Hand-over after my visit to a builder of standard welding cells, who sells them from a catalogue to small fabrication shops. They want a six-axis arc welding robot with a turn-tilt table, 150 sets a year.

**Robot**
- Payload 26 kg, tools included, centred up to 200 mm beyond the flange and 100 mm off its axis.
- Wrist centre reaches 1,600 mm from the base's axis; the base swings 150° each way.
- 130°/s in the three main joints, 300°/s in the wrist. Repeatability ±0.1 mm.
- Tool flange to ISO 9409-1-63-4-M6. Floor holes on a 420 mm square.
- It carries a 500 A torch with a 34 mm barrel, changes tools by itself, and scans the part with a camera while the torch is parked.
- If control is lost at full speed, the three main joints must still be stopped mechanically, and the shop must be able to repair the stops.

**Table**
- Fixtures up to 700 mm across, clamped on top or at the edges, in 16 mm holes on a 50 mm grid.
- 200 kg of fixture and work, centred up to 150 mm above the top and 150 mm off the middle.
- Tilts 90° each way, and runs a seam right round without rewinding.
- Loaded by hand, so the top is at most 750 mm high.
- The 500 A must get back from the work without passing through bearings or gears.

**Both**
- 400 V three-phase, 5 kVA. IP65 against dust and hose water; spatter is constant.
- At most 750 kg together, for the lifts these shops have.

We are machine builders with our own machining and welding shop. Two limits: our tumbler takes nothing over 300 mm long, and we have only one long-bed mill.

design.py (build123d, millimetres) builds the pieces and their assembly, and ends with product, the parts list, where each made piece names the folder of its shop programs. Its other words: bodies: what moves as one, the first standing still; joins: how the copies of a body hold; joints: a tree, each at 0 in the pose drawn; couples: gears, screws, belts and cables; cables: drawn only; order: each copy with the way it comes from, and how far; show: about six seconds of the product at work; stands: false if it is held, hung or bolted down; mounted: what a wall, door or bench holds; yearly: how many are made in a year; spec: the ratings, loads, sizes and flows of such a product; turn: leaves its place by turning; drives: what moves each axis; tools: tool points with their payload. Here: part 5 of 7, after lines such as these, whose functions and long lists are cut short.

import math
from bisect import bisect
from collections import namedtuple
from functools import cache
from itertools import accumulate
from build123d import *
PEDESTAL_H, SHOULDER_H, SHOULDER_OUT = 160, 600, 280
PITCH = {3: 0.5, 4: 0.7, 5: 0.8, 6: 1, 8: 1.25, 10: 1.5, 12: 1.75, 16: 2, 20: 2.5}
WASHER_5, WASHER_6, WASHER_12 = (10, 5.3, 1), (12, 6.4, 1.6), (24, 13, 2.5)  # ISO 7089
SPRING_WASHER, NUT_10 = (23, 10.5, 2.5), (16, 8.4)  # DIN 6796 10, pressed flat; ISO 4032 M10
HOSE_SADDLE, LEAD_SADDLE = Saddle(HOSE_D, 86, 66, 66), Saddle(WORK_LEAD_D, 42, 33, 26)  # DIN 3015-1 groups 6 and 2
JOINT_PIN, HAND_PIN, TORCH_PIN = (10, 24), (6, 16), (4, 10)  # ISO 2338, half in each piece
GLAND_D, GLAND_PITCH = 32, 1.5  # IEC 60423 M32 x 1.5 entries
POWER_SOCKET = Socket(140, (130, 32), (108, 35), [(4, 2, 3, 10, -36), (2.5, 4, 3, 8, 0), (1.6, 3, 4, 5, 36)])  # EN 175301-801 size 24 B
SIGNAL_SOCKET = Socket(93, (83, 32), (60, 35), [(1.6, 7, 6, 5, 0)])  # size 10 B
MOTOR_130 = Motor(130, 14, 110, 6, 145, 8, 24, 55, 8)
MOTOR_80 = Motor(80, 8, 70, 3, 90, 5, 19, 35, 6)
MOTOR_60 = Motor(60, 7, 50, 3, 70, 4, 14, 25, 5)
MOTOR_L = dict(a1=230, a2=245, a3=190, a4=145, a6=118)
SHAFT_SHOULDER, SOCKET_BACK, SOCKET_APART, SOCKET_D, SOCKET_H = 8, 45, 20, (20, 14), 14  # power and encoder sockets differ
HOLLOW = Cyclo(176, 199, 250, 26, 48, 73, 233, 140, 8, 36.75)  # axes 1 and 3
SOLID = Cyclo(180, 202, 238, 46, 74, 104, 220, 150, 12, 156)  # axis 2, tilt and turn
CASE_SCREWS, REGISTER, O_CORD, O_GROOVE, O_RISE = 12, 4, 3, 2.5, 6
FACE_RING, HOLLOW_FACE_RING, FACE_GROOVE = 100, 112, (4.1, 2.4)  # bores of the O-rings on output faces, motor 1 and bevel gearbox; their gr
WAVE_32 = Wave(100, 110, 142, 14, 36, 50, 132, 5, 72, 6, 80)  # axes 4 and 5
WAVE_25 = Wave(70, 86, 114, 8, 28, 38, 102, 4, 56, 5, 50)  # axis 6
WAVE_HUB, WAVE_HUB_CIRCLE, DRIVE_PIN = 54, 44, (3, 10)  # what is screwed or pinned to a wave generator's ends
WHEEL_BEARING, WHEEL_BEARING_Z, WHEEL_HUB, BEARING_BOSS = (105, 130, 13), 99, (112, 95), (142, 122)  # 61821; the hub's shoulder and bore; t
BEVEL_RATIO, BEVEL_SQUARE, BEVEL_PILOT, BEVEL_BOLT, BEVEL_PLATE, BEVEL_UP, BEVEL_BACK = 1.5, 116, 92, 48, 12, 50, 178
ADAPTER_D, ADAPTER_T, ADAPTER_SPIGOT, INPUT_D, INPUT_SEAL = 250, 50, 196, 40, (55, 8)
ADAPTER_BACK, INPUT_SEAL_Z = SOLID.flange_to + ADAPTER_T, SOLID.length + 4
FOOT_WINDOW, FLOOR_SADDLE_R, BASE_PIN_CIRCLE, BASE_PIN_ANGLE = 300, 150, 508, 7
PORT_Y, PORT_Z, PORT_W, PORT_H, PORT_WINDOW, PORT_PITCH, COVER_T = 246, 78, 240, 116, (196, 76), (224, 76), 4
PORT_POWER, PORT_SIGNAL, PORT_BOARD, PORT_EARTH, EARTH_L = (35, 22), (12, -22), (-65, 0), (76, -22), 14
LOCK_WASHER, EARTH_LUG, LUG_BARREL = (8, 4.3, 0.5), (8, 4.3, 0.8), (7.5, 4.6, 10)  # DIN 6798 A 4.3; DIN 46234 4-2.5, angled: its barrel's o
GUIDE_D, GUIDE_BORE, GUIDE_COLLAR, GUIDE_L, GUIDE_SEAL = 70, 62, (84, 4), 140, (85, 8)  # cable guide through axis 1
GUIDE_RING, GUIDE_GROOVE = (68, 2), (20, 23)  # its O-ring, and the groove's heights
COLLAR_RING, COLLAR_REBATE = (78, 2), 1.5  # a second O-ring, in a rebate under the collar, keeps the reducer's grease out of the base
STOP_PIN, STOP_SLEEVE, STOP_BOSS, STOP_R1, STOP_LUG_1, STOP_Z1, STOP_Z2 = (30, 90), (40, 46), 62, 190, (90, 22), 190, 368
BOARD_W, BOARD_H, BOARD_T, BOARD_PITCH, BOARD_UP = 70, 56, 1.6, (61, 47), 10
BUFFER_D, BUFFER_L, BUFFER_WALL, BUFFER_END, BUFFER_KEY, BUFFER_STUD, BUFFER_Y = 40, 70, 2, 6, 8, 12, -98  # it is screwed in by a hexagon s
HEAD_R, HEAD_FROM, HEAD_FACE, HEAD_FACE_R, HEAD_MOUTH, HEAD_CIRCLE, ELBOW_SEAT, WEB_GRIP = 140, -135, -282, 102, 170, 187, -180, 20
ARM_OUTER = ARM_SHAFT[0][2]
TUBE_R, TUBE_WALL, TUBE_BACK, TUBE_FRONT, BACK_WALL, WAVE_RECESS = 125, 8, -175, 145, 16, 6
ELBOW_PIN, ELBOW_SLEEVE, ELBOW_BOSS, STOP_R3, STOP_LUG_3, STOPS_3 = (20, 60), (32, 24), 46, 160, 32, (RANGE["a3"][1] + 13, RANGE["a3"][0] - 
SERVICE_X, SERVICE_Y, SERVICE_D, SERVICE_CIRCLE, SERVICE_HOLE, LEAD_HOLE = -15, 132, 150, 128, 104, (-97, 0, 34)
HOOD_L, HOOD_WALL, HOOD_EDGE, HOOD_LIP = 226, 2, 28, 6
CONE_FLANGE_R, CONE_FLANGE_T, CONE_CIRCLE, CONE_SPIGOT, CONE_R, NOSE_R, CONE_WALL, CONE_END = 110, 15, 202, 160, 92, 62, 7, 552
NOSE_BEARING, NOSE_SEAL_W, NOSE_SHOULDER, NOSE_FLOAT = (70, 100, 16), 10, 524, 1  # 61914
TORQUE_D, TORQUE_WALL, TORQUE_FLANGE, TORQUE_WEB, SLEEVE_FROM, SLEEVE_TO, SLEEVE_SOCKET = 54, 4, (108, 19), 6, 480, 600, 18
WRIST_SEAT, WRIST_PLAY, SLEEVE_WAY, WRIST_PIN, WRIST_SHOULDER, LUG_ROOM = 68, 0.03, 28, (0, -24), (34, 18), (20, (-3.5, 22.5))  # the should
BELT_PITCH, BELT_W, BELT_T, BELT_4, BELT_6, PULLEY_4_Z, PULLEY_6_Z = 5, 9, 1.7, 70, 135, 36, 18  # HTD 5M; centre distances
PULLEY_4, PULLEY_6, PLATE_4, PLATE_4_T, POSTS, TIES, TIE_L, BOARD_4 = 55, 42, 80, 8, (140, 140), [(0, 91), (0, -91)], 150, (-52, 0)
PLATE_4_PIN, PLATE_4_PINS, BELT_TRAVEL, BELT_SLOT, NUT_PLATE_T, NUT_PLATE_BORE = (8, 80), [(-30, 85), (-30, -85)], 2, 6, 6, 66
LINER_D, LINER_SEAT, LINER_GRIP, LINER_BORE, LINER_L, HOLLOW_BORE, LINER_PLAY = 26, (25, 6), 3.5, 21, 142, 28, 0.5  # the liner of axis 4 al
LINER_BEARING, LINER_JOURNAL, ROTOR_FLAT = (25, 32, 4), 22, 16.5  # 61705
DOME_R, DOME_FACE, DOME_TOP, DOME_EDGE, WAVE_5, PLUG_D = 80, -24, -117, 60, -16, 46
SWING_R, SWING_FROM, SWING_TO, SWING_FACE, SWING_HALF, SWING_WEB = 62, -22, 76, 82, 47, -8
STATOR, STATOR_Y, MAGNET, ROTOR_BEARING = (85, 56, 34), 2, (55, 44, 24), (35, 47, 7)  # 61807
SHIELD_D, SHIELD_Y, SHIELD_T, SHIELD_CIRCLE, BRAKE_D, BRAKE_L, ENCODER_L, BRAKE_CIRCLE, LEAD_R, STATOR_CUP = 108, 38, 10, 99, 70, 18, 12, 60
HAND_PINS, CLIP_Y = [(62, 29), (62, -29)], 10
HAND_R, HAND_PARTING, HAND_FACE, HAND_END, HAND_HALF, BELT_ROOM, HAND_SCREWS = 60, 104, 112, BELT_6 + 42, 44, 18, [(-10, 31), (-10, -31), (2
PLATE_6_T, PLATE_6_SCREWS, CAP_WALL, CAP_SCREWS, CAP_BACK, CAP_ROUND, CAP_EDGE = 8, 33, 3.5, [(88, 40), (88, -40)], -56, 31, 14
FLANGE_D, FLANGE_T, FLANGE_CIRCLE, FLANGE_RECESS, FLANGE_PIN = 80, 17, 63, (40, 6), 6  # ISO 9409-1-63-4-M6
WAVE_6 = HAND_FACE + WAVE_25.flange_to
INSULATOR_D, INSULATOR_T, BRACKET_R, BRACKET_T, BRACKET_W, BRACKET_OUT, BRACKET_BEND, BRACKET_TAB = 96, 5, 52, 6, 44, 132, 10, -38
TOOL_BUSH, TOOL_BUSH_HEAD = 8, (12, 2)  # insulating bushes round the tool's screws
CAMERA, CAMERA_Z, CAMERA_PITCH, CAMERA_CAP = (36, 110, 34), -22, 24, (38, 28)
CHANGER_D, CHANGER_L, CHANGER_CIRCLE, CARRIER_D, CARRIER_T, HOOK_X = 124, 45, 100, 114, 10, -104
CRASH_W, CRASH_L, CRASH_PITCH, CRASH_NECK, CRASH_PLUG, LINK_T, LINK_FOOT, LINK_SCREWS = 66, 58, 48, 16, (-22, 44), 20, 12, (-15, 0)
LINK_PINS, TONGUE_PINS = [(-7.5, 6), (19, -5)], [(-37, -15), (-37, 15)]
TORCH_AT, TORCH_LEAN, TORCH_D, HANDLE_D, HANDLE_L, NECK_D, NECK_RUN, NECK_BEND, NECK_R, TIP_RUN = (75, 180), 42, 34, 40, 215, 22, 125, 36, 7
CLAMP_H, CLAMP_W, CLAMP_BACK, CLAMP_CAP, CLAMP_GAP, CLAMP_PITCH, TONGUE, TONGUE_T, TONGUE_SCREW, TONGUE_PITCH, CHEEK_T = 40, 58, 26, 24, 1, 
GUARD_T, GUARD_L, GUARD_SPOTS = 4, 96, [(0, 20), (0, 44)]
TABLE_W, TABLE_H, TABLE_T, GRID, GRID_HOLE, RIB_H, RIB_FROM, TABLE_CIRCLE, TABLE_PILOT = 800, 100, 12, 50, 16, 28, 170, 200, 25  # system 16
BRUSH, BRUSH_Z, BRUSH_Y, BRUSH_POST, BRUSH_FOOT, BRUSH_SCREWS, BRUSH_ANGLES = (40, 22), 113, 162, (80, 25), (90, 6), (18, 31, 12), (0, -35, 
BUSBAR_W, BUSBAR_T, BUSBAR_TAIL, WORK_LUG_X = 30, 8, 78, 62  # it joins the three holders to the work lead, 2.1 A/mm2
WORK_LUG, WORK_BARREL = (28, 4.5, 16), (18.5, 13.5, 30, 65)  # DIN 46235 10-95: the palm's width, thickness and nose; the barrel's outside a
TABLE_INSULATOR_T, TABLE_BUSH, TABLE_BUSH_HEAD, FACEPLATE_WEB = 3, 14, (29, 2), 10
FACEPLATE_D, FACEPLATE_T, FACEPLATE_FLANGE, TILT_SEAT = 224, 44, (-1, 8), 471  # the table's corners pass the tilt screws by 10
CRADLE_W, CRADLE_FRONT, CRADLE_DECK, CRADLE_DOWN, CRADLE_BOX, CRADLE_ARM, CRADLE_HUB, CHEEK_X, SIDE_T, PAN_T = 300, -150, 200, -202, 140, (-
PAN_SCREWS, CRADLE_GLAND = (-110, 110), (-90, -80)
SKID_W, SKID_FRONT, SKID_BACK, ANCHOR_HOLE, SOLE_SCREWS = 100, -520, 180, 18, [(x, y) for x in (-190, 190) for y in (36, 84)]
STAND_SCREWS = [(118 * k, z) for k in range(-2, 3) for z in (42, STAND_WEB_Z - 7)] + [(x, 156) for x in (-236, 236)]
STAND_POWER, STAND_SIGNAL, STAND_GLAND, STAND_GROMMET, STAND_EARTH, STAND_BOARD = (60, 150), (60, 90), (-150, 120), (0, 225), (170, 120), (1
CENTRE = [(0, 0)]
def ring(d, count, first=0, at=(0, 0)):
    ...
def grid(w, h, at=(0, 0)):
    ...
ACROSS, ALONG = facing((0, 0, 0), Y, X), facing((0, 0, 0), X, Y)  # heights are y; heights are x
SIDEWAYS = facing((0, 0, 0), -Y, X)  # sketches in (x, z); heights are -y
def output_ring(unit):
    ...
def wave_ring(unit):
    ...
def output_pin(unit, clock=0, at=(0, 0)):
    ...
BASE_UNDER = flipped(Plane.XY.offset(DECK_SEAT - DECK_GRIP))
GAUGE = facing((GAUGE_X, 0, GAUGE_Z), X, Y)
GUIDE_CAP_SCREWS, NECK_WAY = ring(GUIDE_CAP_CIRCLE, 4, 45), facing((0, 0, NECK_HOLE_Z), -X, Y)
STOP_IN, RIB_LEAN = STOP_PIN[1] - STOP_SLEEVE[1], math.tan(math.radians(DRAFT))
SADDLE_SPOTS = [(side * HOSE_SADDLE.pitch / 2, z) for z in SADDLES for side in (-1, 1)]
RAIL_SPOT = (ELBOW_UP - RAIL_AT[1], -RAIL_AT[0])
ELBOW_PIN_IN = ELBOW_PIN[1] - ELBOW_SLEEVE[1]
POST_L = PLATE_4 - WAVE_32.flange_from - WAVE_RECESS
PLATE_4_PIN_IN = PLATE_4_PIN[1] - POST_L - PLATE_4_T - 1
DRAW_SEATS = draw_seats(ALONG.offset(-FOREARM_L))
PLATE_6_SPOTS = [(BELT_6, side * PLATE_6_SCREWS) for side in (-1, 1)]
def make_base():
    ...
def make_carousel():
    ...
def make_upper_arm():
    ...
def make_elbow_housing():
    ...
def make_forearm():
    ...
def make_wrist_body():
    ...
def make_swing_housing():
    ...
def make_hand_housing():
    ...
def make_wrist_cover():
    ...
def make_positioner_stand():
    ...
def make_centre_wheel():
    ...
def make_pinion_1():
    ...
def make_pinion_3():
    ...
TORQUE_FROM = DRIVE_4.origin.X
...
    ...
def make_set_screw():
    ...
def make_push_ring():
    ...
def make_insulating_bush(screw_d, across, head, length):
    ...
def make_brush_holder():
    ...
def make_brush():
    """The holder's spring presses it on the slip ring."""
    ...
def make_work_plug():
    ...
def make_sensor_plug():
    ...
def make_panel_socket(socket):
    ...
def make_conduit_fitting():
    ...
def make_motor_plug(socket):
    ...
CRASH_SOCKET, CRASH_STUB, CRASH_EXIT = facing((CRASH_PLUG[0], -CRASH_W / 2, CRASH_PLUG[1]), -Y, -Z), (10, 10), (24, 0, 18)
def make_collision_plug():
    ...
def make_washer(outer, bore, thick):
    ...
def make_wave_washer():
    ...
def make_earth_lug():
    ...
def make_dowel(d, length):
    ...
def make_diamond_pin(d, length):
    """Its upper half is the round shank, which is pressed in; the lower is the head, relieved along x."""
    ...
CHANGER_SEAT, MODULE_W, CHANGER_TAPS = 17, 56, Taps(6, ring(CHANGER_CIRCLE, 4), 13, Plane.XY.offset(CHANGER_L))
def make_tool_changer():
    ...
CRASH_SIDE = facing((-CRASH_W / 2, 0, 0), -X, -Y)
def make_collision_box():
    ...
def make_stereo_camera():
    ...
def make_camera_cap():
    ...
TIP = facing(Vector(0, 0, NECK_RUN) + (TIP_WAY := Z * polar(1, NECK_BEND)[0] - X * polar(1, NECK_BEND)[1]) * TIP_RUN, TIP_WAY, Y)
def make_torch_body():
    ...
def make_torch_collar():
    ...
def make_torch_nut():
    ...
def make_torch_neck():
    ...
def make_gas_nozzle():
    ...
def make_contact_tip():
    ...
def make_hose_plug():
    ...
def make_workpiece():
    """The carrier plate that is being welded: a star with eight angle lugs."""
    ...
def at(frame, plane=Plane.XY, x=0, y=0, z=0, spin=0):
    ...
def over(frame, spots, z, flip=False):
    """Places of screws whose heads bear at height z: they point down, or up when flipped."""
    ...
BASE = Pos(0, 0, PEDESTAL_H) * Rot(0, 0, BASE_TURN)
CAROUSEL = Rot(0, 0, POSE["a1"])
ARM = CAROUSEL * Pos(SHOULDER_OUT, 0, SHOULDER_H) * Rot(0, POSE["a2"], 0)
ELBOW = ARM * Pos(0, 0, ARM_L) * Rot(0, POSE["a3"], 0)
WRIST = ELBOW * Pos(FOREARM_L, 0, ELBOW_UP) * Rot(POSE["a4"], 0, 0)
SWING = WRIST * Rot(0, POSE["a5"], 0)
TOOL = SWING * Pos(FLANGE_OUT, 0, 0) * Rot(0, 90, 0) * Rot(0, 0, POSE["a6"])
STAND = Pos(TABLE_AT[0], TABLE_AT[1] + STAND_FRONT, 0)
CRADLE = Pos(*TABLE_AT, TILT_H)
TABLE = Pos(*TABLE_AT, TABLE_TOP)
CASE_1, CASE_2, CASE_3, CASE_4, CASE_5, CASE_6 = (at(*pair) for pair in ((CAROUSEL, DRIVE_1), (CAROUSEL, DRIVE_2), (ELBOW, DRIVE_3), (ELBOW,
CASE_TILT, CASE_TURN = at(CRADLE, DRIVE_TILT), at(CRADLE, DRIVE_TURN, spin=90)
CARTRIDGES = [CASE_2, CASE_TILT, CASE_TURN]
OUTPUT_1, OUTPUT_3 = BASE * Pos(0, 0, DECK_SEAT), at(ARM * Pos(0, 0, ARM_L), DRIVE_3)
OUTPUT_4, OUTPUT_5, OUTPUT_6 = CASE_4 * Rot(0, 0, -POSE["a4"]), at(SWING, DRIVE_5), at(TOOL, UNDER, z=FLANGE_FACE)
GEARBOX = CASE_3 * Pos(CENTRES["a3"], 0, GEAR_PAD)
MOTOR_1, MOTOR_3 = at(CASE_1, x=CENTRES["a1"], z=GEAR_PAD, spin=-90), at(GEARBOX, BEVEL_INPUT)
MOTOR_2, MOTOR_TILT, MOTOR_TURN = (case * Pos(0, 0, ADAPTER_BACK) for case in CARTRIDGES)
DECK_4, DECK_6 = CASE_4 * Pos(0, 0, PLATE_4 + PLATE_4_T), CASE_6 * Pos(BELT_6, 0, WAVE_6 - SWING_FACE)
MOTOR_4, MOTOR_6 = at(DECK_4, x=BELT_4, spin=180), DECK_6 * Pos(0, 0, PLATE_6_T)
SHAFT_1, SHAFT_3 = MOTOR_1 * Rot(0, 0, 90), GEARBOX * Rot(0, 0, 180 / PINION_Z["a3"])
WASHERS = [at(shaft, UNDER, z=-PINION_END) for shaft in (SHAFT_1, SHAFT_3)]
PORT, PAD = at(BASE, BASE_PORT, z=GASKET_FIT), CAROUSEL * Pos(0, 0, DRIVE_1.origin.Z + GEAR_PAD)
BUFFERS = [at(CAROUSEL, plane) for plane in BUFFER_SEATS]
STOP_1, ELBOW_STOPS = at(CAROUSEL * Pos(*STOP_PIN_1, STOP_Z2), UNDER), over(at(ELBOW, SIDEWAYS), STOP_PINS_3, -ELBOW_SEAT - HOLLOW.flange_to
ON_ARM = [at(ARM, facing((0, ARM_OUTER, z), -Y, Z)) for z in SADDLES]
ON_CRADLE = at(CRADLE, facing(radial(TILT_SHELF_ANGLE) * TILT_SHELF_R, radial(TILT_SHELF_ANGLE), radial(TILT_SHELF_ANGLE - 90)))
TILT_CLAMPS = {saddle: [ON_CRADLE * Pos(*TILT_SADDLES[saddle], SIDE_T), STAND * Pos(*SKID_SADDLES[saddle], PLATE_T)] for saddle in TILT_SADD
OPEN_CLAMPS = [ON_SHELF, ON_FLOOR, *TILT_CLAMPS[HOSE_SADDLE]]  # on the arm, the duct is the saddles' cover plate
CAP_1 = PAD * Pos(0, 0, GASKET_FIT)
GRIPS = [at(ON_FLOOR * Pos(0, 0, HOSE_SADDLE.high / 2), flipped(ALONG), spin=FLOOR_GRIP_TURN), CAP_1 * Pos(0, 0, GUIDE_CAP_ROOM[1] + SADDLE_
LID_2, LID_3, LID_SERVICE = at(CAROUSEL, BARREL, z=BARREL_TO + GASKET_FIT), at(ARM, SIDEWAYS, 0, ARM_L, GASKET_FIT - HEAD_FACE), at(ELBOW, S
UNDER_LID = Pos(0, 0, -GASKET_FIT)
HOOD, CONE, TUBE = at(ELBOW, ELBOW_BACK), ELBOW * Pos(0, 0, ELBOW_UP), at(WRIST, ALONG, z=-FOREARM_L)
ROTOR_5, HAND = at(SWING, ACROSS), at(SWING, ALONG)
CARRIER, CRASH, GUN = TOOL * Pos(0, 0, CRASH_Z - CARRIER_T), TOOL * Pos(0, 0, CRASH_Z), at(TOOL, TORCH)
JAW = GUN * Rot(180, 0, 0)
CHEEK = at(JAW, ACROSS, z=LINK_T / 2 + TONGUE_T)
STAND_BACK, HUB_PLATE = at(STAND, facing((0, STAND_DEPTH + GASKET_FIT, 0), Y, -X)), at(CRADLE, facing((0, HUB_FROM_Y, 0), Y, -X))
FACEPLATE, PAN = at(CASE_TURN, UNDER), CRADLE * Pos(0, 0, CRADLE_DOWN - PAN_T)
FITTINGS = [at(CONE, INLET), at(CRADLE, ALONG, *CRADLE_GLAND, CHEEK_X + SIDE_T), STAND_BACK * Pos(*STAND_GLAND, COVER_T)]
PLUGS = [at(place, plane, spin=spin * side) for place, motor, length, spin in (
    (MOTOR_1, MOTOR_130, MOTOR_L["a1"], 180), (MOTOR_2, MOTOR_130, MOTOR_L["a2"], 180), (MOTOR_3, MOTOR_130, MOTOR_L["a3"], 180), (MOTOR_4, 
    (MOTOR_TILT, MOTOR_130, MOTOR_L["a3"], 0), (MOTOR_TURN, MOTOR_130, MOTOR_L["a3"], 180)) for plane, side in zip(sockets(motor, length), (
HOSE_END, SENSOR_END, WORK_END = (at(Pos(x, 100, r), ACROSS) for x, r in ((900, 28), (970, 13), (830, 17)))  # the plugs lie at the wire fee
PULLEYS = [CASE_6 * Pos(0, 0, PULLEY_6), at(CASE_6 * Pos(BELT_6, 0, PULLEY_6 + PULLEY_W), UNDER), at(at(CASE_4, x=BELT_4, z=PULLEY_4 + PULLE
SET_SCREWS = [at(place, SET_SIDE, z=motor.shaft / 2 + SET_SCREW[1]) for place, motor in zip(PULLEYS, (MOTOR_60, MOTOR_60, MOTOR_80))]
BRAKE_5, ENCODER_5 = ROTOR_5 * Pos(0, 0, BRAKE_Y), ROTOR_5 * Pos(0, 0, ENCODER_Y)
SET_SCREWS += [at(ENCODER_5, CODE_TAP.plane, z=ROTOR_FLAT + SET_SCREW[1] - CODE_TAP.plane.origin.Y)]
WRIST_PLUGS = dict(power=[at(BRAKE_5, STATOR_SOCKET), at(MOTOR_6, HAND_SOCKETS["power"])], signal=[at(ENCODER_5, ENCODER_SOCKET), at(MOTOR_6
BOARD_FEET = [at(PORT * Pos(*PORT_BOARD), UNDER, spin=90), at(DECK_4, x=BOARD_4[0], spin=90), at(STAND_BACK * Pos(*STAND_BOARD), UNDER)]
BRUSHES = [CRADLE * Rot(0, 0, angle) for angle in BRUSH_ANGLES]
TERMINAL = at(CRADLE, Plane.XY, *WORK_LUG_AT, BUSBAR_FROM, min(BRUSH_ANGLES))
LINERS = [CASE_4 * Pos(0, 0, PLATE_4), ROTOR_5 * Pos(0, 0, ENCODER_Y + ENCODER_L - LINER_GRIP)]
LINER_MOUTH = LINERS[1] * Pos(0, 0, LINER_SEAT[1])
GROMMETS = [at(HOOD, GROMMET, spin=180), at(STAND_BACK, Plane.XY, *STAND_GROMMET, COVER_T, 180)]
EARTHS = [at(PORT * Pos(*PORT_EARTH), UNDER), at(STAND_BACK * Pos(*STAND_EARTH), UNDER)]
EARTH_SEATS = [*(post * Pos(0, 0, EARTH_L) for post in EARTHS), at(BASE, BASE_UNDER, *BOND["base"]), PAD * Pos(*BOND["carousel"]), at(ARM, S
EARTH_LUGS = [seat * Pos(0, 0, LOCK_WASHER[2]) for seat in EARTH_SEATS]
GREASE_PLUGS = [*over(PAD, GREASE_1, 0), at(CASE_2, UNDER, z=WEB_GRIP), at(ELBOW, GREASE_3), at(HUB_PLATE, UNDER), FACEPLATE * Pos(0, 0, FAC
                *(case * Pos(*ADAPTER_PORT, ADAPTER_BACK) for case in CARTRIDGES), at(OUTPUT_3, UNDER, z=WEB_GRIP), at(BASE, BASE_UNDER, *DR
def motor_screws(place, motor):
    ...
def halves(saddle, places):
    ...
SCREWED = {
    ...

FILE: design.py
    "duct": ("M6x80", "upper arm", over(at(ARM, SIDEWAYS), SADDLE_SPOTS, DUCT_DEEP - ARM_OUTER)),
    "hub cover": ("M5x12 sunk", "upper arm", over(LID_3, ring(HEAD_CIRCLE, 6), COVER_T)),
    "gearbox": ("M8x25", "elbow", over(GEARBOX, grid(2 * BEVEL_BOLT, 2 * BEVEL_BOLT), BEVEL_PLATE)),
    "service cover": ("M5x12 button", "elbow", over(LID_SERVICE, ring(SERVICE_CIRCLE, 6), COVER_T)),
    "case 4": ("M5x35", "elbow", over(CASE_4, wave_ring(WAVE_32), WAVE_32.flange_to)),
    "pulley 4": ("M3x20", "generator 4", over(CASE_4, HUB_SCREWS, PULLEY_4 + HUB_SEAT)),
    "motor 4": ("M5x25", "elbow", motor_screws(MOTOR_4, MOTOR_80)),
    "plate 4": ("M6x20", "elbow", over(DECK_4, grid(*POSTS), WASHER_6[2])),
    "hood": ("M6x12 button", "elbow", over(HOOD, TIES, HOOD_END)),
    "forearm": ("M8x30", "elbow", over(at(CONE, ALONG), ring(CONE_CIRCLE, 8, 22.5), TUBE_FRONT + CONE_FLANGE_T)),
    "wrist": ("M8x30", "wrist", [at(WRIST, plane) for plane in DRAW_SEATS]),
    "case 5": ("M5x35", "wrist", over(CASE_5, wave_ring(WAVE_32), WAVE_32.flange_from, True)),
    "shield": ("M4x16", "swing", over(ROTOR_5, ring(SHIELD_CIRCLE, 4, 45), BRAKE_Y)),
    "brake": ("M4x40", "swing", over(ROTOR_5, ring(BRAKE_CIRCLE, 3), ENCODER_Y + ENCODER_L)),
    "hand": ("M6x25", "swing", over(HAND, HAND_SCREWS, WAVE_6 - WAVE_25.length - 7)),
    "case 6": ("M4x30", "swing", over(CASE_6, wave_ring(WAVE_25), WAVE_25.flange_from, True)),
    "motor 6": ("M4x14", "swing", motor_screws(MOTOR_6, MOTOR_60)),
    "plate 6": ("M5x25", "swing", over(HAND, PLATE_6_SPOTS, HAND_PARTING - 6 + WASHER_5[2])),
    "wrist cover": ("M5x25", "swing", over(HAND, CAP_SCREWS, HAND_PARTING - 6)),
    "changer": ("M6x40", "flange", over(TOOL, TOOL_SCREWS, CHANGER_Z + CHANGER_SEAT + TOOL_BUSH_HEAD[1])),
    "camera": ("M5x16", "flange", over(at(TOOL, ALONG), CAMERA_SPOTS, BRACKET_OUT - BRACKET_T, True)),
    "carrier": ("M6x20", "flange", over(CRASH, ring(CHANGER_CIRCLE, 4), 0)),
    "collision box": ("M5x20 sunk", "flange", over(CARRIER, grid(CRASH_PITCH, CRASH_PITCH), 0, True)),
    "guard": ("M5x12 button", "flange", over(at(CRASH, CRASH_SIDE), GUARD_SPOTS, GUARD_T)),
    "link": ("M6x25", "flange", over(TOOL, [(x, 0) for x in LINK_SCREWS], LINK_Z + LINK_FOOT)),
    "cheek": ("M5x30 sunk", "flange", over(CHEEK, TONGUE_SPOTS, CHEEK_T)),
    "clamp": ("M6x35", "flange", over(at(GUN, ALONG), CLAMP_SPOTS, CLAMP_CAP)),

    "stand foot": ("M12x35 sunk", "frame", over(STAND, SOLE_SCREWS, 0, True)),
    "stand cover": ("M5x12 button", "frame", over(STAND_BACK, STAND_SCREWS, COVER_T)),
    "pan": ("M5x12 button", "cradle", over(PAN, [(x, y) for x in PAN_X for y in PAN_SCREWS], 0, True)),
    "pan front": ("M5x12 button", "cradle", over(at(CRADLE, SIDEWAYS), [(x, DECK_UP - 30) for x in PAN_X], PAN_T - CRADLE_FRONT)),
    "brush post": ("M8x40", "cradle", over(CRADLE, POST_BOLTS, DECK_UP, True)),
    "busbar": ("M6x25 sunk", "cradle", over(CRADLE, BAR_SPOTS, BRUSH_FOOT[0])),
    "work lug": ("M10x30", "cradle", over(TERMINAL, CENTRE, BUSBAR_T + SPRING_WASHER[2])),
    "brush holder": ("M6x12", "cradle", over(CRADLE, HOLDER_SPOTS, sum(BRUSH_FOOT))),
    "table": ("M12x35 sunk", "table", over(TABLE, ring(TABLE_CIRCLE, 4), 0)),
}


def screws(size):
    return [place * screw(size) for kind, _, places in SCREWED.values() if kind == size for place in places]


# Every pinned joint: the body and the piece that its pins are pressed into, the joint face, whether that piece lies under it, and the pins with their spots
Pinned = namedtuple("Pinned", "body seat face under pins spots")
PIN_SIZES = {"Joint dowel": JOINT_PIN, "Joint diamond pin": JOINT_PIN, "Dowel": HAND_PIN, "Hand diamond pin": HAND_PIN, "Torch dowel": TORCH_PIN, "Torch diamond pin": TORCH_PIN}
TORCH_PAIR = ["Torch dowel", "Torch diamond pin"]
PINNED = {
    "base": Pinned("frame", "Pedestal top", Pos(0, 0, PEDESTAL_H), True, ["Joint dowel", "Joint diamond pin"], ring(BASE_PIN_CIRCLE, 2, BASE_PIN_ANGLE)),
    "output 1": Pinned("frame", "Hollow reducer carrier", OUTPUT_1, False, ["Joint diamond pin"], output_pin(HOLLOW)),
    "output 2": Pinned("upper arm", "Reducer carrier", CASE_2, False, ["Joint diamond pin"], output_pin(SOLID)),
    "output 3": Pinned("upper arm", "Hollow reducer carrier-2", OUTPUT_3, False, ["Joint diamond pin"], output_pin(HOLLOW)),
    "output tilt": Pinned("cradle", "Reducer carrier-2", CASE_TILT, False, ["Joint diamond pin"], output_pin(SOLID)),
    "wrist": Pinned("wrist", "Nose sleeve", TUBE * Pos(0, 0, SLEEVE_TO), True, ["Joint dowel"], [WRIST_PIN]),
    "hand": Pinned("swing", "Swing housing", HAND * Pos(0, 0, SWING_FACE), True, ["Dowel", "Hand diamond pin"], HAND_PINS),
    "changer": Pinned("flange", "Tool carrier", CARRIER, False, TORCH_PAIR, CHANGER_PINS),
    "collision box": Pinned("flange", "Tool carrier", CRASH, True, TORCH_PAIR, CRASH_PINS),
    "link": Pinned("flange", "Torch link", at(TOOL, z=LINK_Z), False, TORCH_PAIR, LINK_PINS),
    "tongue": Pinned("flange", "Torch link", at(CHEEK, z=-TONGUE_T), True, TORCH_PAIR, TONGUE_PINS),
    "torch": Pinned("flange", "Torch clamp", at(GUN, ALONG, z=-TORCH_D / 2), True, ["Torch dowel"], CENTRE),
}


def pin_places(name):
    """Each pin stands half in either piece; a diamond pin has its x in line with the dowel or register that centres the joint."""
    return [joint.face * Pos(*spot) * Rot(0, 0, math.degrees(math.atan2(spot[1] - joint.spots[0][1], spot[0] - joint.spots[0][0]))) * Rot(180 * joint.under, 0, 0) * Pos(0, 0, -PIN_SIZES[name][1] / 2)
            for joint in PINNED.values() for pin, spot in zip(joint.pins, joint.spots) if pin == name]


if __name__ == "__main__":
    wheel, end_washer, adapter, saddle, liner, small_pulley = make_centre_wheel(), make_end_washer(), make_motor_adapter(), make_saddle(HOSE_SADDLE), make_cable_liner(), make_small_pulley()
    skirt, rib, side, board = make_table_skirt(), make_table_rib(), make_cradle_side(), make_brake_board()
    hollow_case, hollow_output, centre_sleeve = make_cyclo_case(HOLLOW), make_cyclo_output(HOLLOW), make_centre_sleeve()
    solid_case, solid_output, input_gear = make_cyclo_case(SOLID), make_cyclo_output(SOLID), make_input_gear()
    wave_case, wave_output, generator = make_wave_case(WAVE_32), make_wave_output(WAVE_32), make_wave_generator_32()
    servo, servo_rotor = make_servo_housing(MOTOR_130, MOTOR_L["a3"]), make_servo_rotor(MOTOR_130, MOTOR_L["a3"])
    hollow_ring, solid_ring, input_seal = *(make_o_ring(unit.pilot - 2 * O_GROOVE, O_CORD) for unit in (HOLLOW, SOLID)), make_lip_seal(INPUT_D, *INPUT_SEAL)
    post, tie, board_post = make_spacer(6, 10, POST_L, 12), make_spacer(6, 10, TIE_L, PLATE_4_T), make_spacer(3, 5.5, BOARD_UP, COVER_T)
    buffer, grease_plug, fitting, motor_plug, encoder_plug = make_buffer(), make_screw_plug(10, 8), make_conduit_fitting(), *map(make_motor_plug, SOCKET_D)
    lead_saddle, grip, screw_cap = make_saddle(LEAD_SADDLE), make_harness_grip(), make_screw_cap()
    power_socket, signal_socket = make_panel_socket(POWER_SOCKET), make_panel_socket(SIGNAL_SOCKET)
    assembly = Compound(children=[
        Location() * make_pedestal_foot(),  # Pedestal foot-1
        Location() * make_pedestal_wall(),  # Pedestal wall-1
        Pos(0, 0, TOP_FROM) * make_pedestal_top(),  # Pedestal top-1
        BASE * make_base(),  # Base-1
        PORT * make_connector_plate(),  # Connector plate-1
        OUTPUT_1 * make_cable_guide(),  # Cable guide-1
        CAROUSEL * make_carousel(),  # Carousel-1
        *[place * wheel for place in (CASE_1, CASE_3)],  # Centre wheel
        SHAFT_1 * make_pinion_1(),  # Small pinion-1
        SHAFT_3 * make_pinion_3(),  # Large pinion-1
        *[place * end_washer for place in WASHERS],  # End washer
        *[place * adapter for place in CARTRIDGES],  # Motor adapter
        LID_2 * make_barrel_cover(),  # Barrel cover-1
        PAD * make_hose_shelf(),  # Hose shelf-1
        CAP_1 * make_guide_cap(),  # Guide cap-1
        ARM * make_upper_arm(),  # Upper arm-1
        ARM * Pos(0, ARM_OUTER - DUCT_DEEP, 0) * make_cable_duct(),  # Cable duct-1
        LID_3 * make_hub_cover(),  # Hub cover-1
        ELBOW * make_elbow_housing(),  # Elbow housing-1
        LID_SERVICE * make_service_cover(),  # Service cover-1
        HOOD * Pos(*RAIL_SPOT, -HOOD_LIP) * make_cable_rail(),  # Cable rail-1
        CASE_4 * Pos(0, 0, PLATE_4) * make_motor_plate_4(),  # Roll motor plate-1
        CASE_4 * Pos(BELT_4, 0, PLATE_4 - NUT_PLATE_T) * make_nut_plate(),  # Nut plate-1
        CASE_4 * Pos(0, 0, PULLEY_4) * make_input_pulley(),  # Input pulley-1
        PULLEYS[2] * make_large_pulley(),  # Large pulley-1
        *[place * liner for place in LINERS],  # Cable liner
        *[place * Pos(0, 0, BOARD_UP) * board for place in BOARD_FEET],  # Brake board
        HOOD * make_motor_hood(),  # Motor hood-1
        CONE * make_forearm(),  # Forearm-1
        TUBE * Pos(0, 0, TORQUE_FROM) * make_torque_flange(),  # Torque flange-1
        TUBE * Pos(0, 0, TORQUE_FROM + TORQUE_WEB) * make_torque_tube(),  # Torque tube-1
        TUBE * Pos(0, 0, SLEEVE_FROM) * make_nose_sleeve(),  # Nose sleeve-1
        WRIST * make_wrist_body(),  # Wrist body-1
        SWING * make_swing_housing(),  # Swing housing-1
        ROTOR_5 * make_rotor_shaft(),  # Rotor shaft-1
        ROTOR_5 * Pos(0, 0, SHIELD_Y) * make_end_shield(),  # End shield-1
        SWING * make_hand_housing(),  # Hand housing-1
        DECK_6 * make_motor_plate_6(),  # Hand motor plate-1
        *[place * small_pulley for place in PULLEYS[:2]],  # Small pulley
        SWING * make_wrist_cover(),  # Wrist cover-1
        TOOL * Pos(0, 0, -FLANGE_FACE) * make_tool_flange(),  # Tool flange-1
        TOOL * make_insulator(),  # Insulator-1
        TOOL * make_sensor_bracket(),  # Sensor bracket-1
        CARRIER * make_tool_carrier(),  # Tool carrier-1
        at(CRASH, CRASH_SIDE) * make_spatter_guard(),  # Spatter guard-1
        at(TOOL, SIDEWAYS, z=-LINK_T / 2) * make_torch_link(),  # Torch link-1
        CHEEK * make_link_cheek(),  # Link cheek-1
        JAW * make_torch_clamp(),  # Torch clamp-1
        GUN * make_clamp_cap(),  # Clamp cap-1
        STAND * make_positioner_stand(),  # Positioner stand-1
        STAND * make_stand_foot(),  # Stand foot-1
        STAND_BACK * make_stand_cover(),  # Stand cover-1
        HUB_PLATE * make_cradle_hub_plate(),  # Cradle hub plate-1
        *[at(CRADLE, ALONG, z=x - SIDE_T / 2) * side for x in PAN_X],  # Cradle side
        CRADLE * Pos(0, 0, DECK_UP) * make_cradle_plate(),  # Cradle plate-1
        PAN * make_cradle_pan(),  # Cradle pan-1
        ON_CRADLE * make_cradle_shelf(),  # Cradle shelf-1
        FACEPLATE * make_faceplate(),  # Faceplate-1
        TABLE * Pos(0, 0, -TABLE_T) * make_table_plate(),  # Table plate-1
        *[TABLE * Rot(0, 0, 45 * k) * Pos(0, -TABLE_W / 2, 0) * skirt for k in range(8)],  # Table skirt
        *[TABLE * Rot(0, 0, 90 * k) * Pos(0, GRID, 0) * rib for k in range(4)],  # Table rib
        *[place * make_brush_post() for place in BRUSHES],  # Brush post
        FACEPLATE * make_slip_ring(),  # Slip ring-1
        FACEPLATE * make_table_insulator(),  # Table insulator-1
        *[place * screw_cap for place in over(FACEPLATE, output_ring(SOLID), BUSH_SEAT + TABLE_BUSH_HEAD[1])],  # Screw cap
        FACEPLATE * Pos(0, 0, FACEPLATE_FLANGE[1]) * make_brush_guard(),  # Brush guard-1
        CRADLE * Pos(0, 0, BUSBAR_FROM) * make_busbar(),  # Busbar-1
        at(CASE_2, UNDER, z=WEB_GRIP) * make_shoulder_ring(),  # Shoulder ring-1
        at(OUTPUT_3, UNDER, z=WEB_GRIP) * make_elbow_ring(),  # Elbow ring-1
        PORT * UNDER_LID * make_connector_gasket(),  # Connector gasket-1
        LID_2 * UNDER_LID * make_barrel_gasket(),  # Barrel gasket-1
        LID_3 * UNDER_LID * make_hub_gasket(),  # Hub gasket-1
        LID_SERVICE * UNDER_LID * make_service_gasket(),  # Service gasket-1
        STAND_BACK * UNDER_LID * make_stand_gasket(),  # Stand gasket-1
        PAD * make_guide_gasket(),  # Guide gasket-1
        TABLE * make_workpiece(),  # Workpiece-1
        MOTOR_1 * make_servo_housing(MOTOR_130, MOTOR_L["a1"]),  # Base motor-1
        SHAFT_1 * make_servo_rotor(MOTOR_130, MOTOR_L["a1"]),  # Base motor rotor-1
        MOTOR_2 * make_servo_housing(MOTOR_130, MOTOR_L["a2"]),  # Shoulder motor-1
        MOTOR_2 * make_servo_rotor(MOTOR_130, MOTOR_L["a2"]),  # Shoulder motor rotor-1
        *[place * servo for place in (MOTOR_3, MOTOR_TILT, MOTOR_TURN)],  # Servo motor
        *[place * servo_rotor for place in (MOTOR_3, MOTOR_TILT, MOTOR_TURN)],  # Servo motor rotor
        MOTOR_4 * make_servo_housing(MOTOR_80, MOTOR_L["a4"]),  # Roll motor-1
        MOTOR_4 * make_servo_rotor(MOTOR_80, MOTOR_L["a4"]),  # Roll motor rotor-1
        MOTOR_6 * make_servo_housing(MOTOR_60, MOTOR_L["a6"]),  # Hand motor-1
        MOTOR_6 * make_servo_rotor(MOTOR_60, MOTOR_L["a6"]),  # Hand motor rotor-1
        ROTOR_5 * Pos(0, 0, STATOR_Y) * make_motor_ring(STATOR),  # Wrist stator-1
        ROTOR_5 * Pos(0, 0, MAGNET_Y) * make_motor_ring(MAGNET),  # Wrist rotor-1
        BRAKE_5 * make_brake_body(),  # Brake-1
        BRAKE_5 * make_brake_disc(),  # Brake disc-1
        ENCODER_5 * make_encoder_head(),  # Encoder-1
        ENCODER_5 * make_code_ring(),  # Encoder ring-1
        *[place * hollow_case for place in (CASE_1, CASE_3)],  # Hollow reducer case
        *[place * hollow_output for place in (OUTPUT_1, OUTPUT_3)],  # Hollow reducer carrier
        *[place * centre_sleeve for place in (CASE_1, CASE_3)],  # Hollow reducer centre gear
        *[place * solid_case for place in CARTRIDGES],  # Reducer case
        *[place * solid_output for place in CARTRIDGES],  # Reducer carrier
        *[place * input_gear for place in CARTRIDGES],  # Reducer input gear
        GEARBOX * make_bevel_housing(),  # Bevel gearbox-1
        SHAFT_3 * make_bevel_output(),  # Bevel output shaft-1
        MOTOR_3 * make_bevel_input(),  # Bevel input shaft-1
        *[place * wave_case for place in (CASE_4, CASE_5)],  # Circular spline
        *[place * wave_output for place in (OUTPUT_4, OUTPUT_5)],  # Flexspline
        *[place * generator for place in (CASE_4, OUTPUT_5)],  # Wave generator
        CASE_6 * make_wave_case(WAVE_25),  # Hand circular spline-1
        OUTPUT_6 * make_wave_output(WAVE_25),  # Hand flexspline-1
        CASE_6 * make_wave_generator_25(),  # Hand wave generator-1
        CASE_4 * Pos(0, 0, PULLEY_4) * make_belt(PULLEY_4_Z, BELT_4),  # Roll belt-1
        CASE_6 * Pos(0, 0, PULLEY_6) * make_belt(PULLEY_6_Z, BELT_6),  # Hand belt-1
        at(CONE, ALONG, z=NOSE_SHOULDER) * make_race(NOSE_BEARING, True),  # Nose bearing outer ring-1
        TUBE * Pos(0, 0, NOSE_SHOULDER) * make_race(NOSE_BEARING, False),  # Nose bearing inner ring-1
        ROTOR_5 * Pos(0, 0, SHIELD_Y) * make_race(ROTOR_BEARING, True),  # Rotor bearing outer ring-1
        ROTOR_5 * Pos(0, 0, SHIELD_Y) * make_race(ROTOR_BEARING, False),  # Rotor bearing inner ring-1
        ROTOR_5 * Pos(0, 0, SHIELD_Y + ROTOR_BEARING[2]) * make_wave_washer(),  # Wave washer-1
        at(CONE, ALONG, z=CONE_END - NOSE_SEAL_W - 1) * make_lip_seal(*NOSE_BEARING[:2], NOSE_SEAL_W),  # Nose seal-1
        PAD * Pos(0, 0, -GUIDE_SEAL[1]) * make_lip_seal(GUIDE_D, *GUIDE_SEAL),  # Guide seal-1
        *[place * Pos(0, 0, INPUT_SEAL_Z) * input_seal for place in CARTRIDGES],  # Input seal
        *[place * Pos(0, 0, HOLLOW.flange_to + O_RISE) * hollow_ring for place in (CASE_1, CASE_3)],  # Hollow reducer O-ring
        *[place * Pos(0, 0, SOLID.flange_to + O_RISE) * solid_ring for place in CARTRIDGES],  # Reducer O-ring
        *[place * Pos(0, 0, FACE_GROOVE[1] / 2) * make_o_ring(HOLLOW_FACE_RING, O_CORD) for place in (OUTPUT_1, OUTPUT_3, at(MOTOR_1, UNDER))],  # Hollow face O-ring
        *[place * Pos(0, 0, FACE_GROOVE[1] / 2) * make_o_ring(FACE_RING, O_CORD) for place in (*CARTRIDGES, GEARBOX)],  # Face O-ring
        *[place * Pos(0, 0, WHEEL_BEARING_Z) * make_race(WHEEL_BEARING, True) for place in (CASE_1, CASE_3)],  # Wheel bearing outer ring
        *[place * Pos(0, 0, WHEEL_BEARING_Z) * make_race(WHEEL_BEARING, False) for place in (CASE_1, CASE_3)],  # Wheel bearing inner ring
        ROTOR_5 * Pos(0, 0, ROTOR_END) * make_race(LINER_BEARING, True),  # Liner bearing outer ring-1
        ROTOR_5 * Pos(0, 0, ROTOR_END) * make_race(LINER_BEARING, False),  # Liner bearing inner ring-1
        *[place * buffer for place in BUFFERS],  # Buffer
        STOP_1 * Pos(0, 0, -STOP_IN) * make_dowel(*STOP_PIN),  # Stop pin-1
        STOP_1 * make_stop_sleeve(STOP_SLEEVE, STOP_PIN),  # Stop sleeve-1
        *[place * Pos(0, 0, -ELBOW_PIN_IN) * make_dowel(*ELBOW_PIN) for place in ELBOW_STOPS],  # Elbow stop pin
        *[place * make_stop_sleeve(ELBOW_SLEEVE, ELBOW_PIN) for place in ELBOW_STOPS],  # Elbow stop sleeve
        *[place * make_dowel(*PLATE_4_PIN) for place in over(HOOD, PLATE_4_PINS, -PLATE_4_PIN_IN)],  # Plate dowel
        *[place * saddle for place in halves(HOSE_SADDLE, OPEN_CLAMPS + ON_ARM)],  # Hose saddle
        *[place * Pos(0, 0, HOSE_SADDLE.high) * make_saddle_plate(HOSE_SADDLE) for place in OPEN_CLAMPS],  # Hose saddle plate
        *[place * lead_saddle for place in halves(LEAD_SADDLE, TILT_CLAMPS[LEAD_SADDLE])],  # Lead saddle
        *[place * Pos(0, 0, LEAD_SADDLE.high) * make_saddle_plate(LEAD_SADDLE) for place in TILT_CLAMPS[LEAD_SADDLE]],  # Lead saddle plate
        *[place * grip for place in GRIPS],  # Harness grip
        at(CAROUSEL, NECK_WAY) * make_neck_seal(),  # Neck grommet-1
        LINER_MOUTH * make_wrist_grip(),  # Wrist cable grip-1
        TERMINAL * make_work_lug(),  # Work lug-1
        TERMINAL * Pos(0, 0, BUSBAR_T) * make_washer(*SPRING_WASHER),  # Spring washer-1

        TERMINAL * Pos(0, 0, -WORK_LUG[1] - NUT_10[1]) * make_nut(10, *NUT_10),  # Lug nut-1
        *[place * grease_plug for place in GREASE_PLUGS],  # Grease plug
        at(CAROUSEL, GAUGE) * make_screw_plug(16, 10),  # Gauge plug-1
        at(CRADLE, ALONG, *CRADLE_GLAND, -CHEEK_X - SIDE_T) * Rot(180, 0, 0) * make_screw_plug(GLAND_D, 10),  # Entry plug-1
        at(WRIST, SIDEWAYS, z=-DOME_TOP) * make_blanking_plug(),  # Blanking plug-1
        *[place * make_grommet() for place in GROMMETS],  # Grommet
        *[place * make_harness_bush() for place in (at(BASE, BASE_UNDER), OUTPUT_1 * Pos(0, 0, GUIDE_L - GUIDE_COLLAR[1]))],  # Harness bush
        OUTPUT_1 * Pos(0, 0, sum(GUIDE_GROOVE) / 2) * make_o_ring(*GUIDE_RING),  # Guide O-ring-1
        OUTPUT_1 * Pos(0, 0, COLLAR_REBATE / 2 - GUIDE_COLLAR[1]) * make_o_ring(*COLLAR_RING),  # Collar O-ring-1
        *[place * make_set_screw() for place in SET_SCREWS],  # Set screw
        *[place * Pos(0, 0, LINER_GRIP) * make_push_ring() for place in LINERS],  # Push-on ring
        *[place * make_dowel(*DRIVE_PIN) for place in over(ROTOR_5, DRIVE_PINS, ROTOR_FROM - 4)],  # Drive pin
        *[place * make_insulating_bush(6, TOOL_BUSH, TOOL_BUSH_HEAD, CHANGER_SEAT + BRACKET_T - 0.5) for place in over(TOOL, TOOL_SCREWS, CHANGER_Z + CHANGER_SEAT)],  # Insulating bush
        *[place * make_insulating_bush(12, TABLE_BUSH, TABLE_BUSH_HEAD, FACEPLATE_WEB - 0.5) for place in over(FACEPLATE, output_ring(SOLID), BUSH_SEAT)],  # Faceplate bush
        *[place * make_washer(*WASHER_12) for place in over(FACEPLATE, output_ring(SOLID), BUSH_SEAT + TABLE_BUSH_HEAD[1])],  # Faceplate washer
        *[place * make_spacer(4, 10, EARTH_L, COVER_T) for place in EARTHS],  # Earth post
        *[place * make_washer(*LOCK_WASHER) for place in EARTH_SEATS],  # Lock washer
        *[place * make_earth_lug() for place in EARTH_LUGS],  # Earth lug
        *[place * make_brush_holder() for place in BRUSHES],  # Brush holder
        *[place * make_brush() for place in BRUSHES],  # Brush
        *[place * post for place in over(HOOD, grid(*POSTS), 0)],  # Post
        *[place * tie for place in over(DECK_4, TIES, 0)],  # Hood post
        *[place * board_post for foot in BOARD_FEET for place in over(foot, BOARD_SPOTS, 0)],  # Board post
        *[place * make_washer(*WASHER_6) for place in over(DECK_4, grid(*POSTS), 0)],  # Washer
        *[place * make_washer(*WASHER_5) for place in over(HAND, PLATE_6_SPOTS, HAND_PARTING - 6)],  # Hand washer
        TOOL * Pos(*TOOL_PIN[0], -8) * make_dowel(FLANGE_PIN, 24),  # Tool dowel-1
        *[place * power_socket for place in (PORT * Pos(*PORT_POWER, COVER_T), STAND_BACK * Pos(*STAND_POWER, COVER_T))],  # Power socket
        *[place * signal_socket for place in (PORT * Pos(*PORT_SIGNAL, COVER_T), STAND_BACK * Pos(*STAND_SIGNAL, COVER_T))],  # Signal socket
        *[place * fitting for place in FITTINGS],  # Conduit fitting
        *[place * motor_plug for place in PLUGS[::2]],  # Motor plug
        *[place * encoder_plug for place in PLUGS[1::2]],  # Encoder plug
        BRAKE_5 * make_stator_socket(),  # Stator socket-1
        *[place * make_small_plug("power") for place in WRIST_PLUGS["power"]],  # Wrist power plug
        *[place * make_small_plug("signal") for place in WRIST_PLUGS["signal"]],  # Wrist signal plug
        *[place * make_small_plug("brake") for place in WRIST_PLUGS["brake"]],  # Wrist brake plug
        CASE_4 * Pos(0, 0, PLATE_4) * make_harness_coupling(),  # Harness coupling-1
        at(CRASH, CRASH_SOCKET) * make_collision_plug(),  # Collision plug-1
        TOOL * Pos(0, 0, CHANGER_Z) * make_tool_changer(),  # Tool changer-1
        CRASH * make_collision_box(),  # Collision box-1
        TOOL * Pos(BRACKET_OUT, 0, CAMERA_Z) * make_stereo_camera(),  # Stereo camera-1
        at(TOOL, ALONG, CAMERA_CAP[0], CAMERA_Z, BRACKET_OUT + CAMERA[0]) * make_camera_cap(),  # Camera cap-1
        GUN * make_torch_body(),  # Torch body-1
        GUN * make_torch_collar(),  # Torch collar-1
        GUN * make_torch_nut(),  # Torch nut-1
        GUN * make_torch_neck(),  # Torch neck-1
        at(GUN, TIP) * make_gas_nozzle(),  # Gas nozzle-1
        at(GUN, TIP) * make_contact_tip(),  # Contact tip-1
        HOSE_END * make_hose_plug(),  # Hose plug-1
        SENSOR_END * make_sensor_plug(),  # Sensor plug-1
        WORK_END * make_work_plug(),  # Work plug-1
        *screws("M3x20"),  # Screw M3x20
        *screws("M4x8"),  # Screw M4x8
        *screws("M4x14"),  # Screw M4x14
        *screws("M4x16"),  # Screw M4x16
        *screws("M4x30"),  # Screw M4x30
        *screws("M4x40"),  # Screw M4x40
        *screws("M5x16"),  # Screw M5x16
        *screws("M5x20"),  # Screw M5x20
        *screws("M5x25"),  # Screw M5x25
        *screws("M5x35"),  # Screw M5x35
        *screws("M6x12"),  # Screw M6x12
        *screws("M6x20"),  # Screw M6x20
        *screws("M6x25"),  # Screw M6x25
        *screws("M6x30"),  # Screw M6x30
        *screws("M6x35"),  # Screw M6x35
        *screws("M6x40"),  # Screw M6x40
        *screws("M6x45"),  # Screw M6x45
        *screws("M6x80"),  # Screw M6x80
        *screws("M8x16"),  # Screw M8x16
        *screws("M8x25"),  # Screw M8x25
        *screws("M8x30"),  # Screw M8x30
        *screws("M8x40"),  # Screw M8x40
        *screws("M10x30"),  # Screw M10x30
        *screws("M10x40"),  # Screw M10x40
        *screws("M10x100"),  # Screw M10x100
        *screws("M12x35"),  # Screw M12x35
        *screws("M12x40"),  # Screw M12x40
        *screws("M12x45"),  # Screw M12x45
        *screws("M20x55"),  # Screw M20x55
        *screws("M3x6 button"),  # Screw M3x6 button
        *screws("M4x10 button"),  # Screw M4x10 button
        *screws("M5x10 button"),  # Screw M5x10 button
        *screws("M5x12 button"),  # Screw M5x12 button
        *screws("M6x12 button"),  # Screw M6x12 button
        *screws("M5x12 sunk"),  # Screw M5x12 sunk
        *screws("M5x20 sunk"),  # Screw M5x20 sunk
        *screws("M5x30 sunk"),  # Screw M5x30 sunk
        *screws("M6x25 sunk"),  # Screw M6x25 sunk
        *screws("M8x25 sunk"),  # Screw M8x25 sunk
        *screws("M12x35 sunk"),  # Screw M12x35 sunk
        *[place * make_dowel(*JOINT_PIN) for place in pin_places("Joint dowel")],  # Joint dowel
        *[place * make_diamond_pin(*JOINT_PIN) for place in pin_places("Joint diamond pin")],  # Joint diamond pin
        *[place * make_dowel(*TORCH_PIN) for place in pin_places("Torch dowel")],  # Torch dowel
        *[place * make_diamond_pin(*TORCH_PIN) for place in pin_places("Torch diamond pin")],  # Torch diamond pin
        *[place * make_dowel(*HAND_PIN) for place in pin_places("Dowel")],  # Dowel
        *[place * make_diamond_pin(*HAND_PIN) for place in pin_places("Hand diamond pin")],  # Hand diamond pin
    ])


# ---- The product
RED, BLACK, SILVER, IRON, CAST, STEEL, ALLOY = "#b0101c paint", "black paint", "#c9c7c0 paint", "ductile iron", "aluminium A356", "mild steel S235", "aluminium 6061-T6"
MADE = {
    (IRON, RED): ["Base", "Carousel", "Positioner stand"],
    (CAST, RED): ["Upper arm", "Elbow housing", "Forearm"],
    (CAST, SILVER): ["Wrist body", "Swing housing", "Hand housing", "Wrist cover"],
    (STEEL, BLACK): ["Pedestal foot", "Pedestal wall", "Pedestal top", "Hose shelf", "Stand foot"],
    (STEEL, RED): ["Connector plate", "Cable duct", "Stand cover", "Cradle hub plate", "Cradle side", "Cradle plate", "Cradle pan", "Cradle shelf"],
    (STEEL, "#77777a steel"): ["Table plate", "Table skirt", "Table rib"],
    (STEEL, "zinc steel"): ["Hand motor plate", "Nut plate", "Brush guard"],
    ("steel C45", "zinc steel"): ["Cable rail"],
    (STEEL, "steel"): ["Torque flange", "Torque tube", "Nose sleeve"],
    ("steel C45", "steel"): ["Cable guide", "End washer", "Faceplate", "Rotor shaft"],
    ("aluminium 7075-T6", "aluminium"): ["Input pulley", "Large pulley", "Small pulley"],
    ("case-hardening steel 16MnCr5", "steel"): ["Centre wheel", "Small pinion", "Large pinion"],
    ("alloy steel 42CrMo4", "steel"): ["Tool flange"],
    ("aluminium 5052-H32", RED): ["Barrel cover", "Hub cover", "Service cover"],
    ("aluminium 5052-H32", "aluminium"): ["Sensor bracket"],
    (ALLOY, "aluminium"): ["Motor adapter", "Roll motor plate", "End shield", "Tool carrier", "Spatter guard", "Torch link", "Torch clamp", "Clamp cap", "Guide cap"],
    (ALLOY, "#b5a04a aluminium"): ["Link cheek"],
    ("acetal (POM)", "black plastic"): ["Cable liner"],
    ("phenolic laminate", "black plastic"): ["Insulator", "Brush post", "Table insulator", "Screw cap"],
    ("aluminium 3003-H14", BLACK): ["Motor hood"],
    ("FR4", "green plastic"): ["Brake board"],
    ("rubber NBR", "black rubber"): ["Connector gasket", "Barrel gasket", "Hub gasket", "Service gasket", "Stand gasket", "Guide gasket"],
    ("structural steel S355", "blackened steel"): ["Shoulder ring", "Elbow ring"],
    ("phosphor bronze", "bronze"): ["Slip ring"],
    ("copper", "copper"): ["Busbar"],
}


def thread(male, d, plane, spot, length):
    return {"male": male, "d": d, "pitch": PITCH.get(d, GLAND_PITCH), "from": list(plane.from_local_coords((*spot, 0))), "to": list(plane.from_local_coords((*spot, -length)))}


def tapped(*sets):
    return [thread(False, taps.d, taps.plane, spot, taps.depth) for taps in sets for spot in taps.at]


def stud(d, length):
    return [thread(True, d, Plane.XY, (0, 0), length)]


def unit(name, material="steel", **parts):
    """The parts of a bought unit, each (finish, grams) or (finish, grams, threads)."""
    return {part.replace("_", " "): {"bought": name, "material": material, "finish": finish, "grams": grams, **({"threads": more[0]} if more else {})} for part, (finish, grams, *more) in parts.items()}


def servo_name(size, rating):
    top, brake = {130: (4500, 16), 80: (6000, 3.2), 60: (6000, 1.5)}[size]
    return f"AC servo motor {size}, 400 V {rating}, to {top} rpm, with 24 V {brake} Nm brake, geared multi-turn absolute encoder and thermistor"


def standard(size):
    thread_size, _, kind = size.partition(" ")
    return f"{ {'': 'ISO4762', 'sunk': 'ISO10642', 'button': 'ISO7380'}[kind]} {thread_size}"


BOUGHT = {
    **unit(servo_name(130, "2.5 kW 12 Nm"), Base_motor=(BLACK, 7600), Base_motor_rotor=("steel", 3400, tapped(SHAFT_TAP))),
    **unit(servo_name(130, "3 kW 14 Nm"), Shoulder_motor=(BLACK, 8400), Shoulder_motor_rotor=("steel", 3800, tapped(SHAFT_TAP))),
    **unit(servo_name(130, "1.5 kW 8 Nm"), Servo_motor=(BLACK, 5800), Servo_motor_rotor=("steel", 2600, tapped(SHAFT_TAP))),
    **unit(servo_name(80, "0.75 kW 2.4 Nm"), Roll_motor=(BLACK, 2200), Roll_motor_rotor=("steel", 900)),
    **unit(servo_name(60, "0.4 kW 1.3 Nm"), Hand_motor=(BLACK, 1200), Hand_motor_rotor=("steel", 400)),
    **unit("frameless servo motor 85 x 34, 400 V 0.6 kW 2 Nm, to 6000 rpm, with thermistor", Wrist_stator=("copper", 620), Wrist_rotor=("steel", 150)),
    **unit("spring-applied brake 70, 24 V 8 W 2.5 Nm", Brake=("blackened steel", 260), Brake_disc=("steel", 40)),
    **unit("hollow-shaft multi-turn absolute encoder 70 with Wiegand turn counter, 5 V", "aluminium", Encoder=("black plastic", 60), Encoder_ring=("steel", 25, tapped(CODE_TAP))),
    **unit("hollow cycloidal reducer RV-120C, 36.75:1", Hollow_reducer_case=("steel", 7600), Hollow_reducer_carrier=("steel", 11200, tapped(output_taps(HOLLOW))), Hollow_reducer_centre_gear=("steel", 700, tapped(SLEEVE_TAPS))),
    **unit("cycloidal reducer RV-160N, 156:1", Reducer_case=("steel", 7400), Reducer_carrier=("steel", 14000, tapped(output_taps(SOLID))), Reducer_input_gear=("steel", 600)),
    **unit("spiral bevel gearbox 116, 1.5:1, for a 130 motor", "aluminium", Bevel_gearbox=(RED, 4600, tapped(BEVEL_TAPS)), Bevel_output_shaft=("steel", 950, tapped(SHAFT_TAP)), Bevel_input_shaft=("steel", 1300)),
    **unit("hollow strain wave reducer 32, 80:1, with crossed roller bearing", Circular_spline=("steel", 1500), Flexspline=("steel", 1100, tapped(output_taps(WAVE_32))), Wave_generator=("steel", 500, tapped(HUB_TAPS))),
    **unit("strain wave reducer 25, 50:1, with crossed roller bearing and input shaft", Hand_circular_spline=("steel", 950), Hand_flexspline=("steel", 600, tapped(output_taps(WAVE_25))), Hand_wave_generator=("steel", 170)),
    **unit("ball bearing 61914-2RS, 70 x 100 x 16", Nose_bearing_outer_ring=("steel", 180), Nose_bearing_inner_ring=("steel", 170)),
    **unit("ball bearing 61807-2RS/C3, 35 x 47 x 7", Rotor_bearing_outer_ring=("steel", 15), Rotor_bearing_inner_ring=("steel", 14)),
    "Wave washer": {"bought": "wave spring washer for a 47 bore, 46.5 x 41 x 0.4, 2.2 high when free, 50 N at 1.2", "material": "spring steel", "finish": "blackened steel", "grams": 1.2, "flexible": True},
    **unit("ball bearing 61821, 105 x 130 x 13", Wheel_bearing_outer_ring=("steel", 170), Wheel_bearing_inner_ring=("steel", 160)),
    **unit("ball bearing 61705-2Z, 25 x 32 x 4", Liner_bearing_outer_ring=("steel", 4), Liner_bearing_inner_ring=("steel", 3)),
    **unit("toothed belt HTD 320-5M-9", "rubber", Roll_belt=("black rubber", 12)),
    **unit("toothed belt HTD 360-5M-9", "rubber", Hand_belt=("black rubber", 12)),
    **unit("shaft seal DIN 3760 A 70 x 100 x 10", "rubber FKM", Nose_seal=("black rubber", 45)),
    **unit("shaft seal DIN 3760 A 70 x 85 x 8", "rubber FKM", Guide_seal=("black rubber", 22)),
    **unit("shaft seal DIN 3760 A 40 x 55 x 8", "rubber FKM", Input_seal=("black rubber", 12)),
    **unit("crash buffer 40 x 70, single-use shock absorber with a folding 40 x 2 tube of 6063-T6, 1400 J, 35 kN over a stroke of 40, with M10 stud", "aluminium", Buffer=(BLACK, 80, stud(10, BUFFER_STUD))),
    **unit("polyurethane buffer sleeve 40 x 30 x 46", "TPU", Stop_sleeve=("black plastic", 31)),
    **unit("polyurethane buffer sleeve 32 x 20 x 24", "TPU", Elbow_stop_sleeve=("black plastic", 14)),
    **unit("half of a ribbed hose clamp DIN 3015-1, group 6, for a 44 hose", "PA6", Hose_saddle=("black plastic", 42)),
    **unit("half of a ribbed cable clamp DIN 3015-1, group 2, for an 18 cable", "PA6", Lead_saddle=("black plastic", 11)),
    **unit("cover plate DIN 3015-1, group 6", Hose_saddle_plate=("zinc steel", 59)),
    **unit("cover plate DIN 3015-1, group 2", Lead_saddle_plate=("zinc steel", 28)),
    **unit("split sealing insert for a 44 bore, 30 long, with collars, strain relief for 14 leads, IP65", "rubber", Harness_grip=("black rubber", 38)),
    **unit("split grommet for a 40 hole, with grips for an 11 and a 7 lead, IP65", "rubber", Neck_grommet=("black rubber", 42)),
    **unit("split cable grip for a 21 bore, strain relief for 7 leads", "rubber", Wrist_cable_grip=("black rubber", 6)),
    **unit("compression cable lug DIN 46235 10-95", "copper", Work_lug=("copper", 88)),
    **unit("conical spring washer DIN 6796 10", "spring steel", Spring_washer=("blackened steel", 6.5)),
    **unit("screw plug M10 with sealing ring", Grease_plug=("zinc steel", 9, stud(10, 8))),
    **unit("screw plug M16 with sealing ring", Gauge_plug=("blackened steel", 22, stud(16, 10))),
    **unit("screw plug M32 x 1.5", "PA6", Entry_plug=("black plastic", 10, stud(GLAND_D, 10))),
    **unit("blanking plug for a 32 hole", "rubber", Blanking_plug=("black rubber", 9)),
    **unit("split grommet for a 34 hole, with grips for a 9 and a 6 lead", "rubber", Grommet=("black rubber", 9)),
    **unit("cable bush for a 62 bore, 54 inside, with rounded lip", "PA6", Harness_bush=("black plastic", 15)),
    **unit("push-on retaining ring for a 25 shaft", "spring steel", **{"Push-on_ring": ("blackened steel", 3)}),
    **unit("insulating bush M6, 8 x 22.5, glass laminate", "FR4", Insulating_bush=("#b9b06a plastic", 1)),
    **unit("insulating bush M12, 14 x 9.5 with a 29 collar, glass laminate", "FR4", Faceplate_bush=("#b9b06a plastic", 3)),
    **unit("dowel pin 6 x 24, insulating zirconia", "ceramic", Tool_dowel=("white plastic", 4)),
    **unit("earth stud M4 x 14, male-female", "brass", Earth_post=("brass", 6, stud(4, COVER_T) + tapped(spacer_tap(4, EARTH_L)))),
    **unit("ring cable lug M4 for 2.5 mm2, angled", "copper", Earth_lug=("copper", 1.5)),
    **unit("serrated lock washer DIN 6798 A 4.3", "spring steel", Lock_washer=("zinc steel", 0.1)),
    **unit("sprung earth brush 40 x 22 in its holder, copper graphite, 200 A", "brass", Brush_holder=("brass", 380), Brush=("copper", 120)),
    **unit("hexagon spacer M6 x 60, male-female", Post=("zinc steel", 40, stud(6, 12) + tapped(spacer_tap(6, POST_L)))),
    **unit("hexagon spacer M6 x 150, male-female", Hood_post=("zinc steel", 98, stud(6, PLATE_4_T) + tapped(spacer_tap(6, TIE_L)))),
    **unit("hexagon spacer M3 x 10, male-female", "brass", Board_post=("brass", 2, stud(3, COVER_T) + tapped(spacer_tap(3, BOARD_UP)))),
    **unit("keyed rectangular panel socket 24 B with its seal, 690 V: 6 x 40 A, 12 x 16 A, 12 x 10 A and earth", "aluminium", Power_socket=("grey paint", 320)),
    **unit("keyed rectangular panel socket 10 B with its seal, screened, for encoder lines, 60 V: 42 x 3 A", "aluminium", Signal_socket=("grey paint", 200)),
    **unit("divisible conduit fitting M32 x 1.5 for a 44 hose, with strain relief and sealing insert, IP65", "PA6", Conduit_fitting=("black plastic", 50, stud(GLAND_D, 12))),
    **unit("keyed angle plug M23 with bayonet, 630 V 30 A", "zinc", Motor_plug=("nickel", 90)),
    **unit("keyed angle plug M17 with bayonet, 60 V 3 A, 8 poles", "zinc", Encoder_plug=("nickel", 45)),
    **unit("keyed latching socket on the stator's leads, 630 V 8 A, 6 poles: U, V, W, earth and the thermistor's pair", "PA6", Stator_socket=("black plastic", 3)),
    **unit("keyed latching plug, 630 V 8 A, 6 poles", "PA6", Wrist_power_plug=("black plastic", 3)),
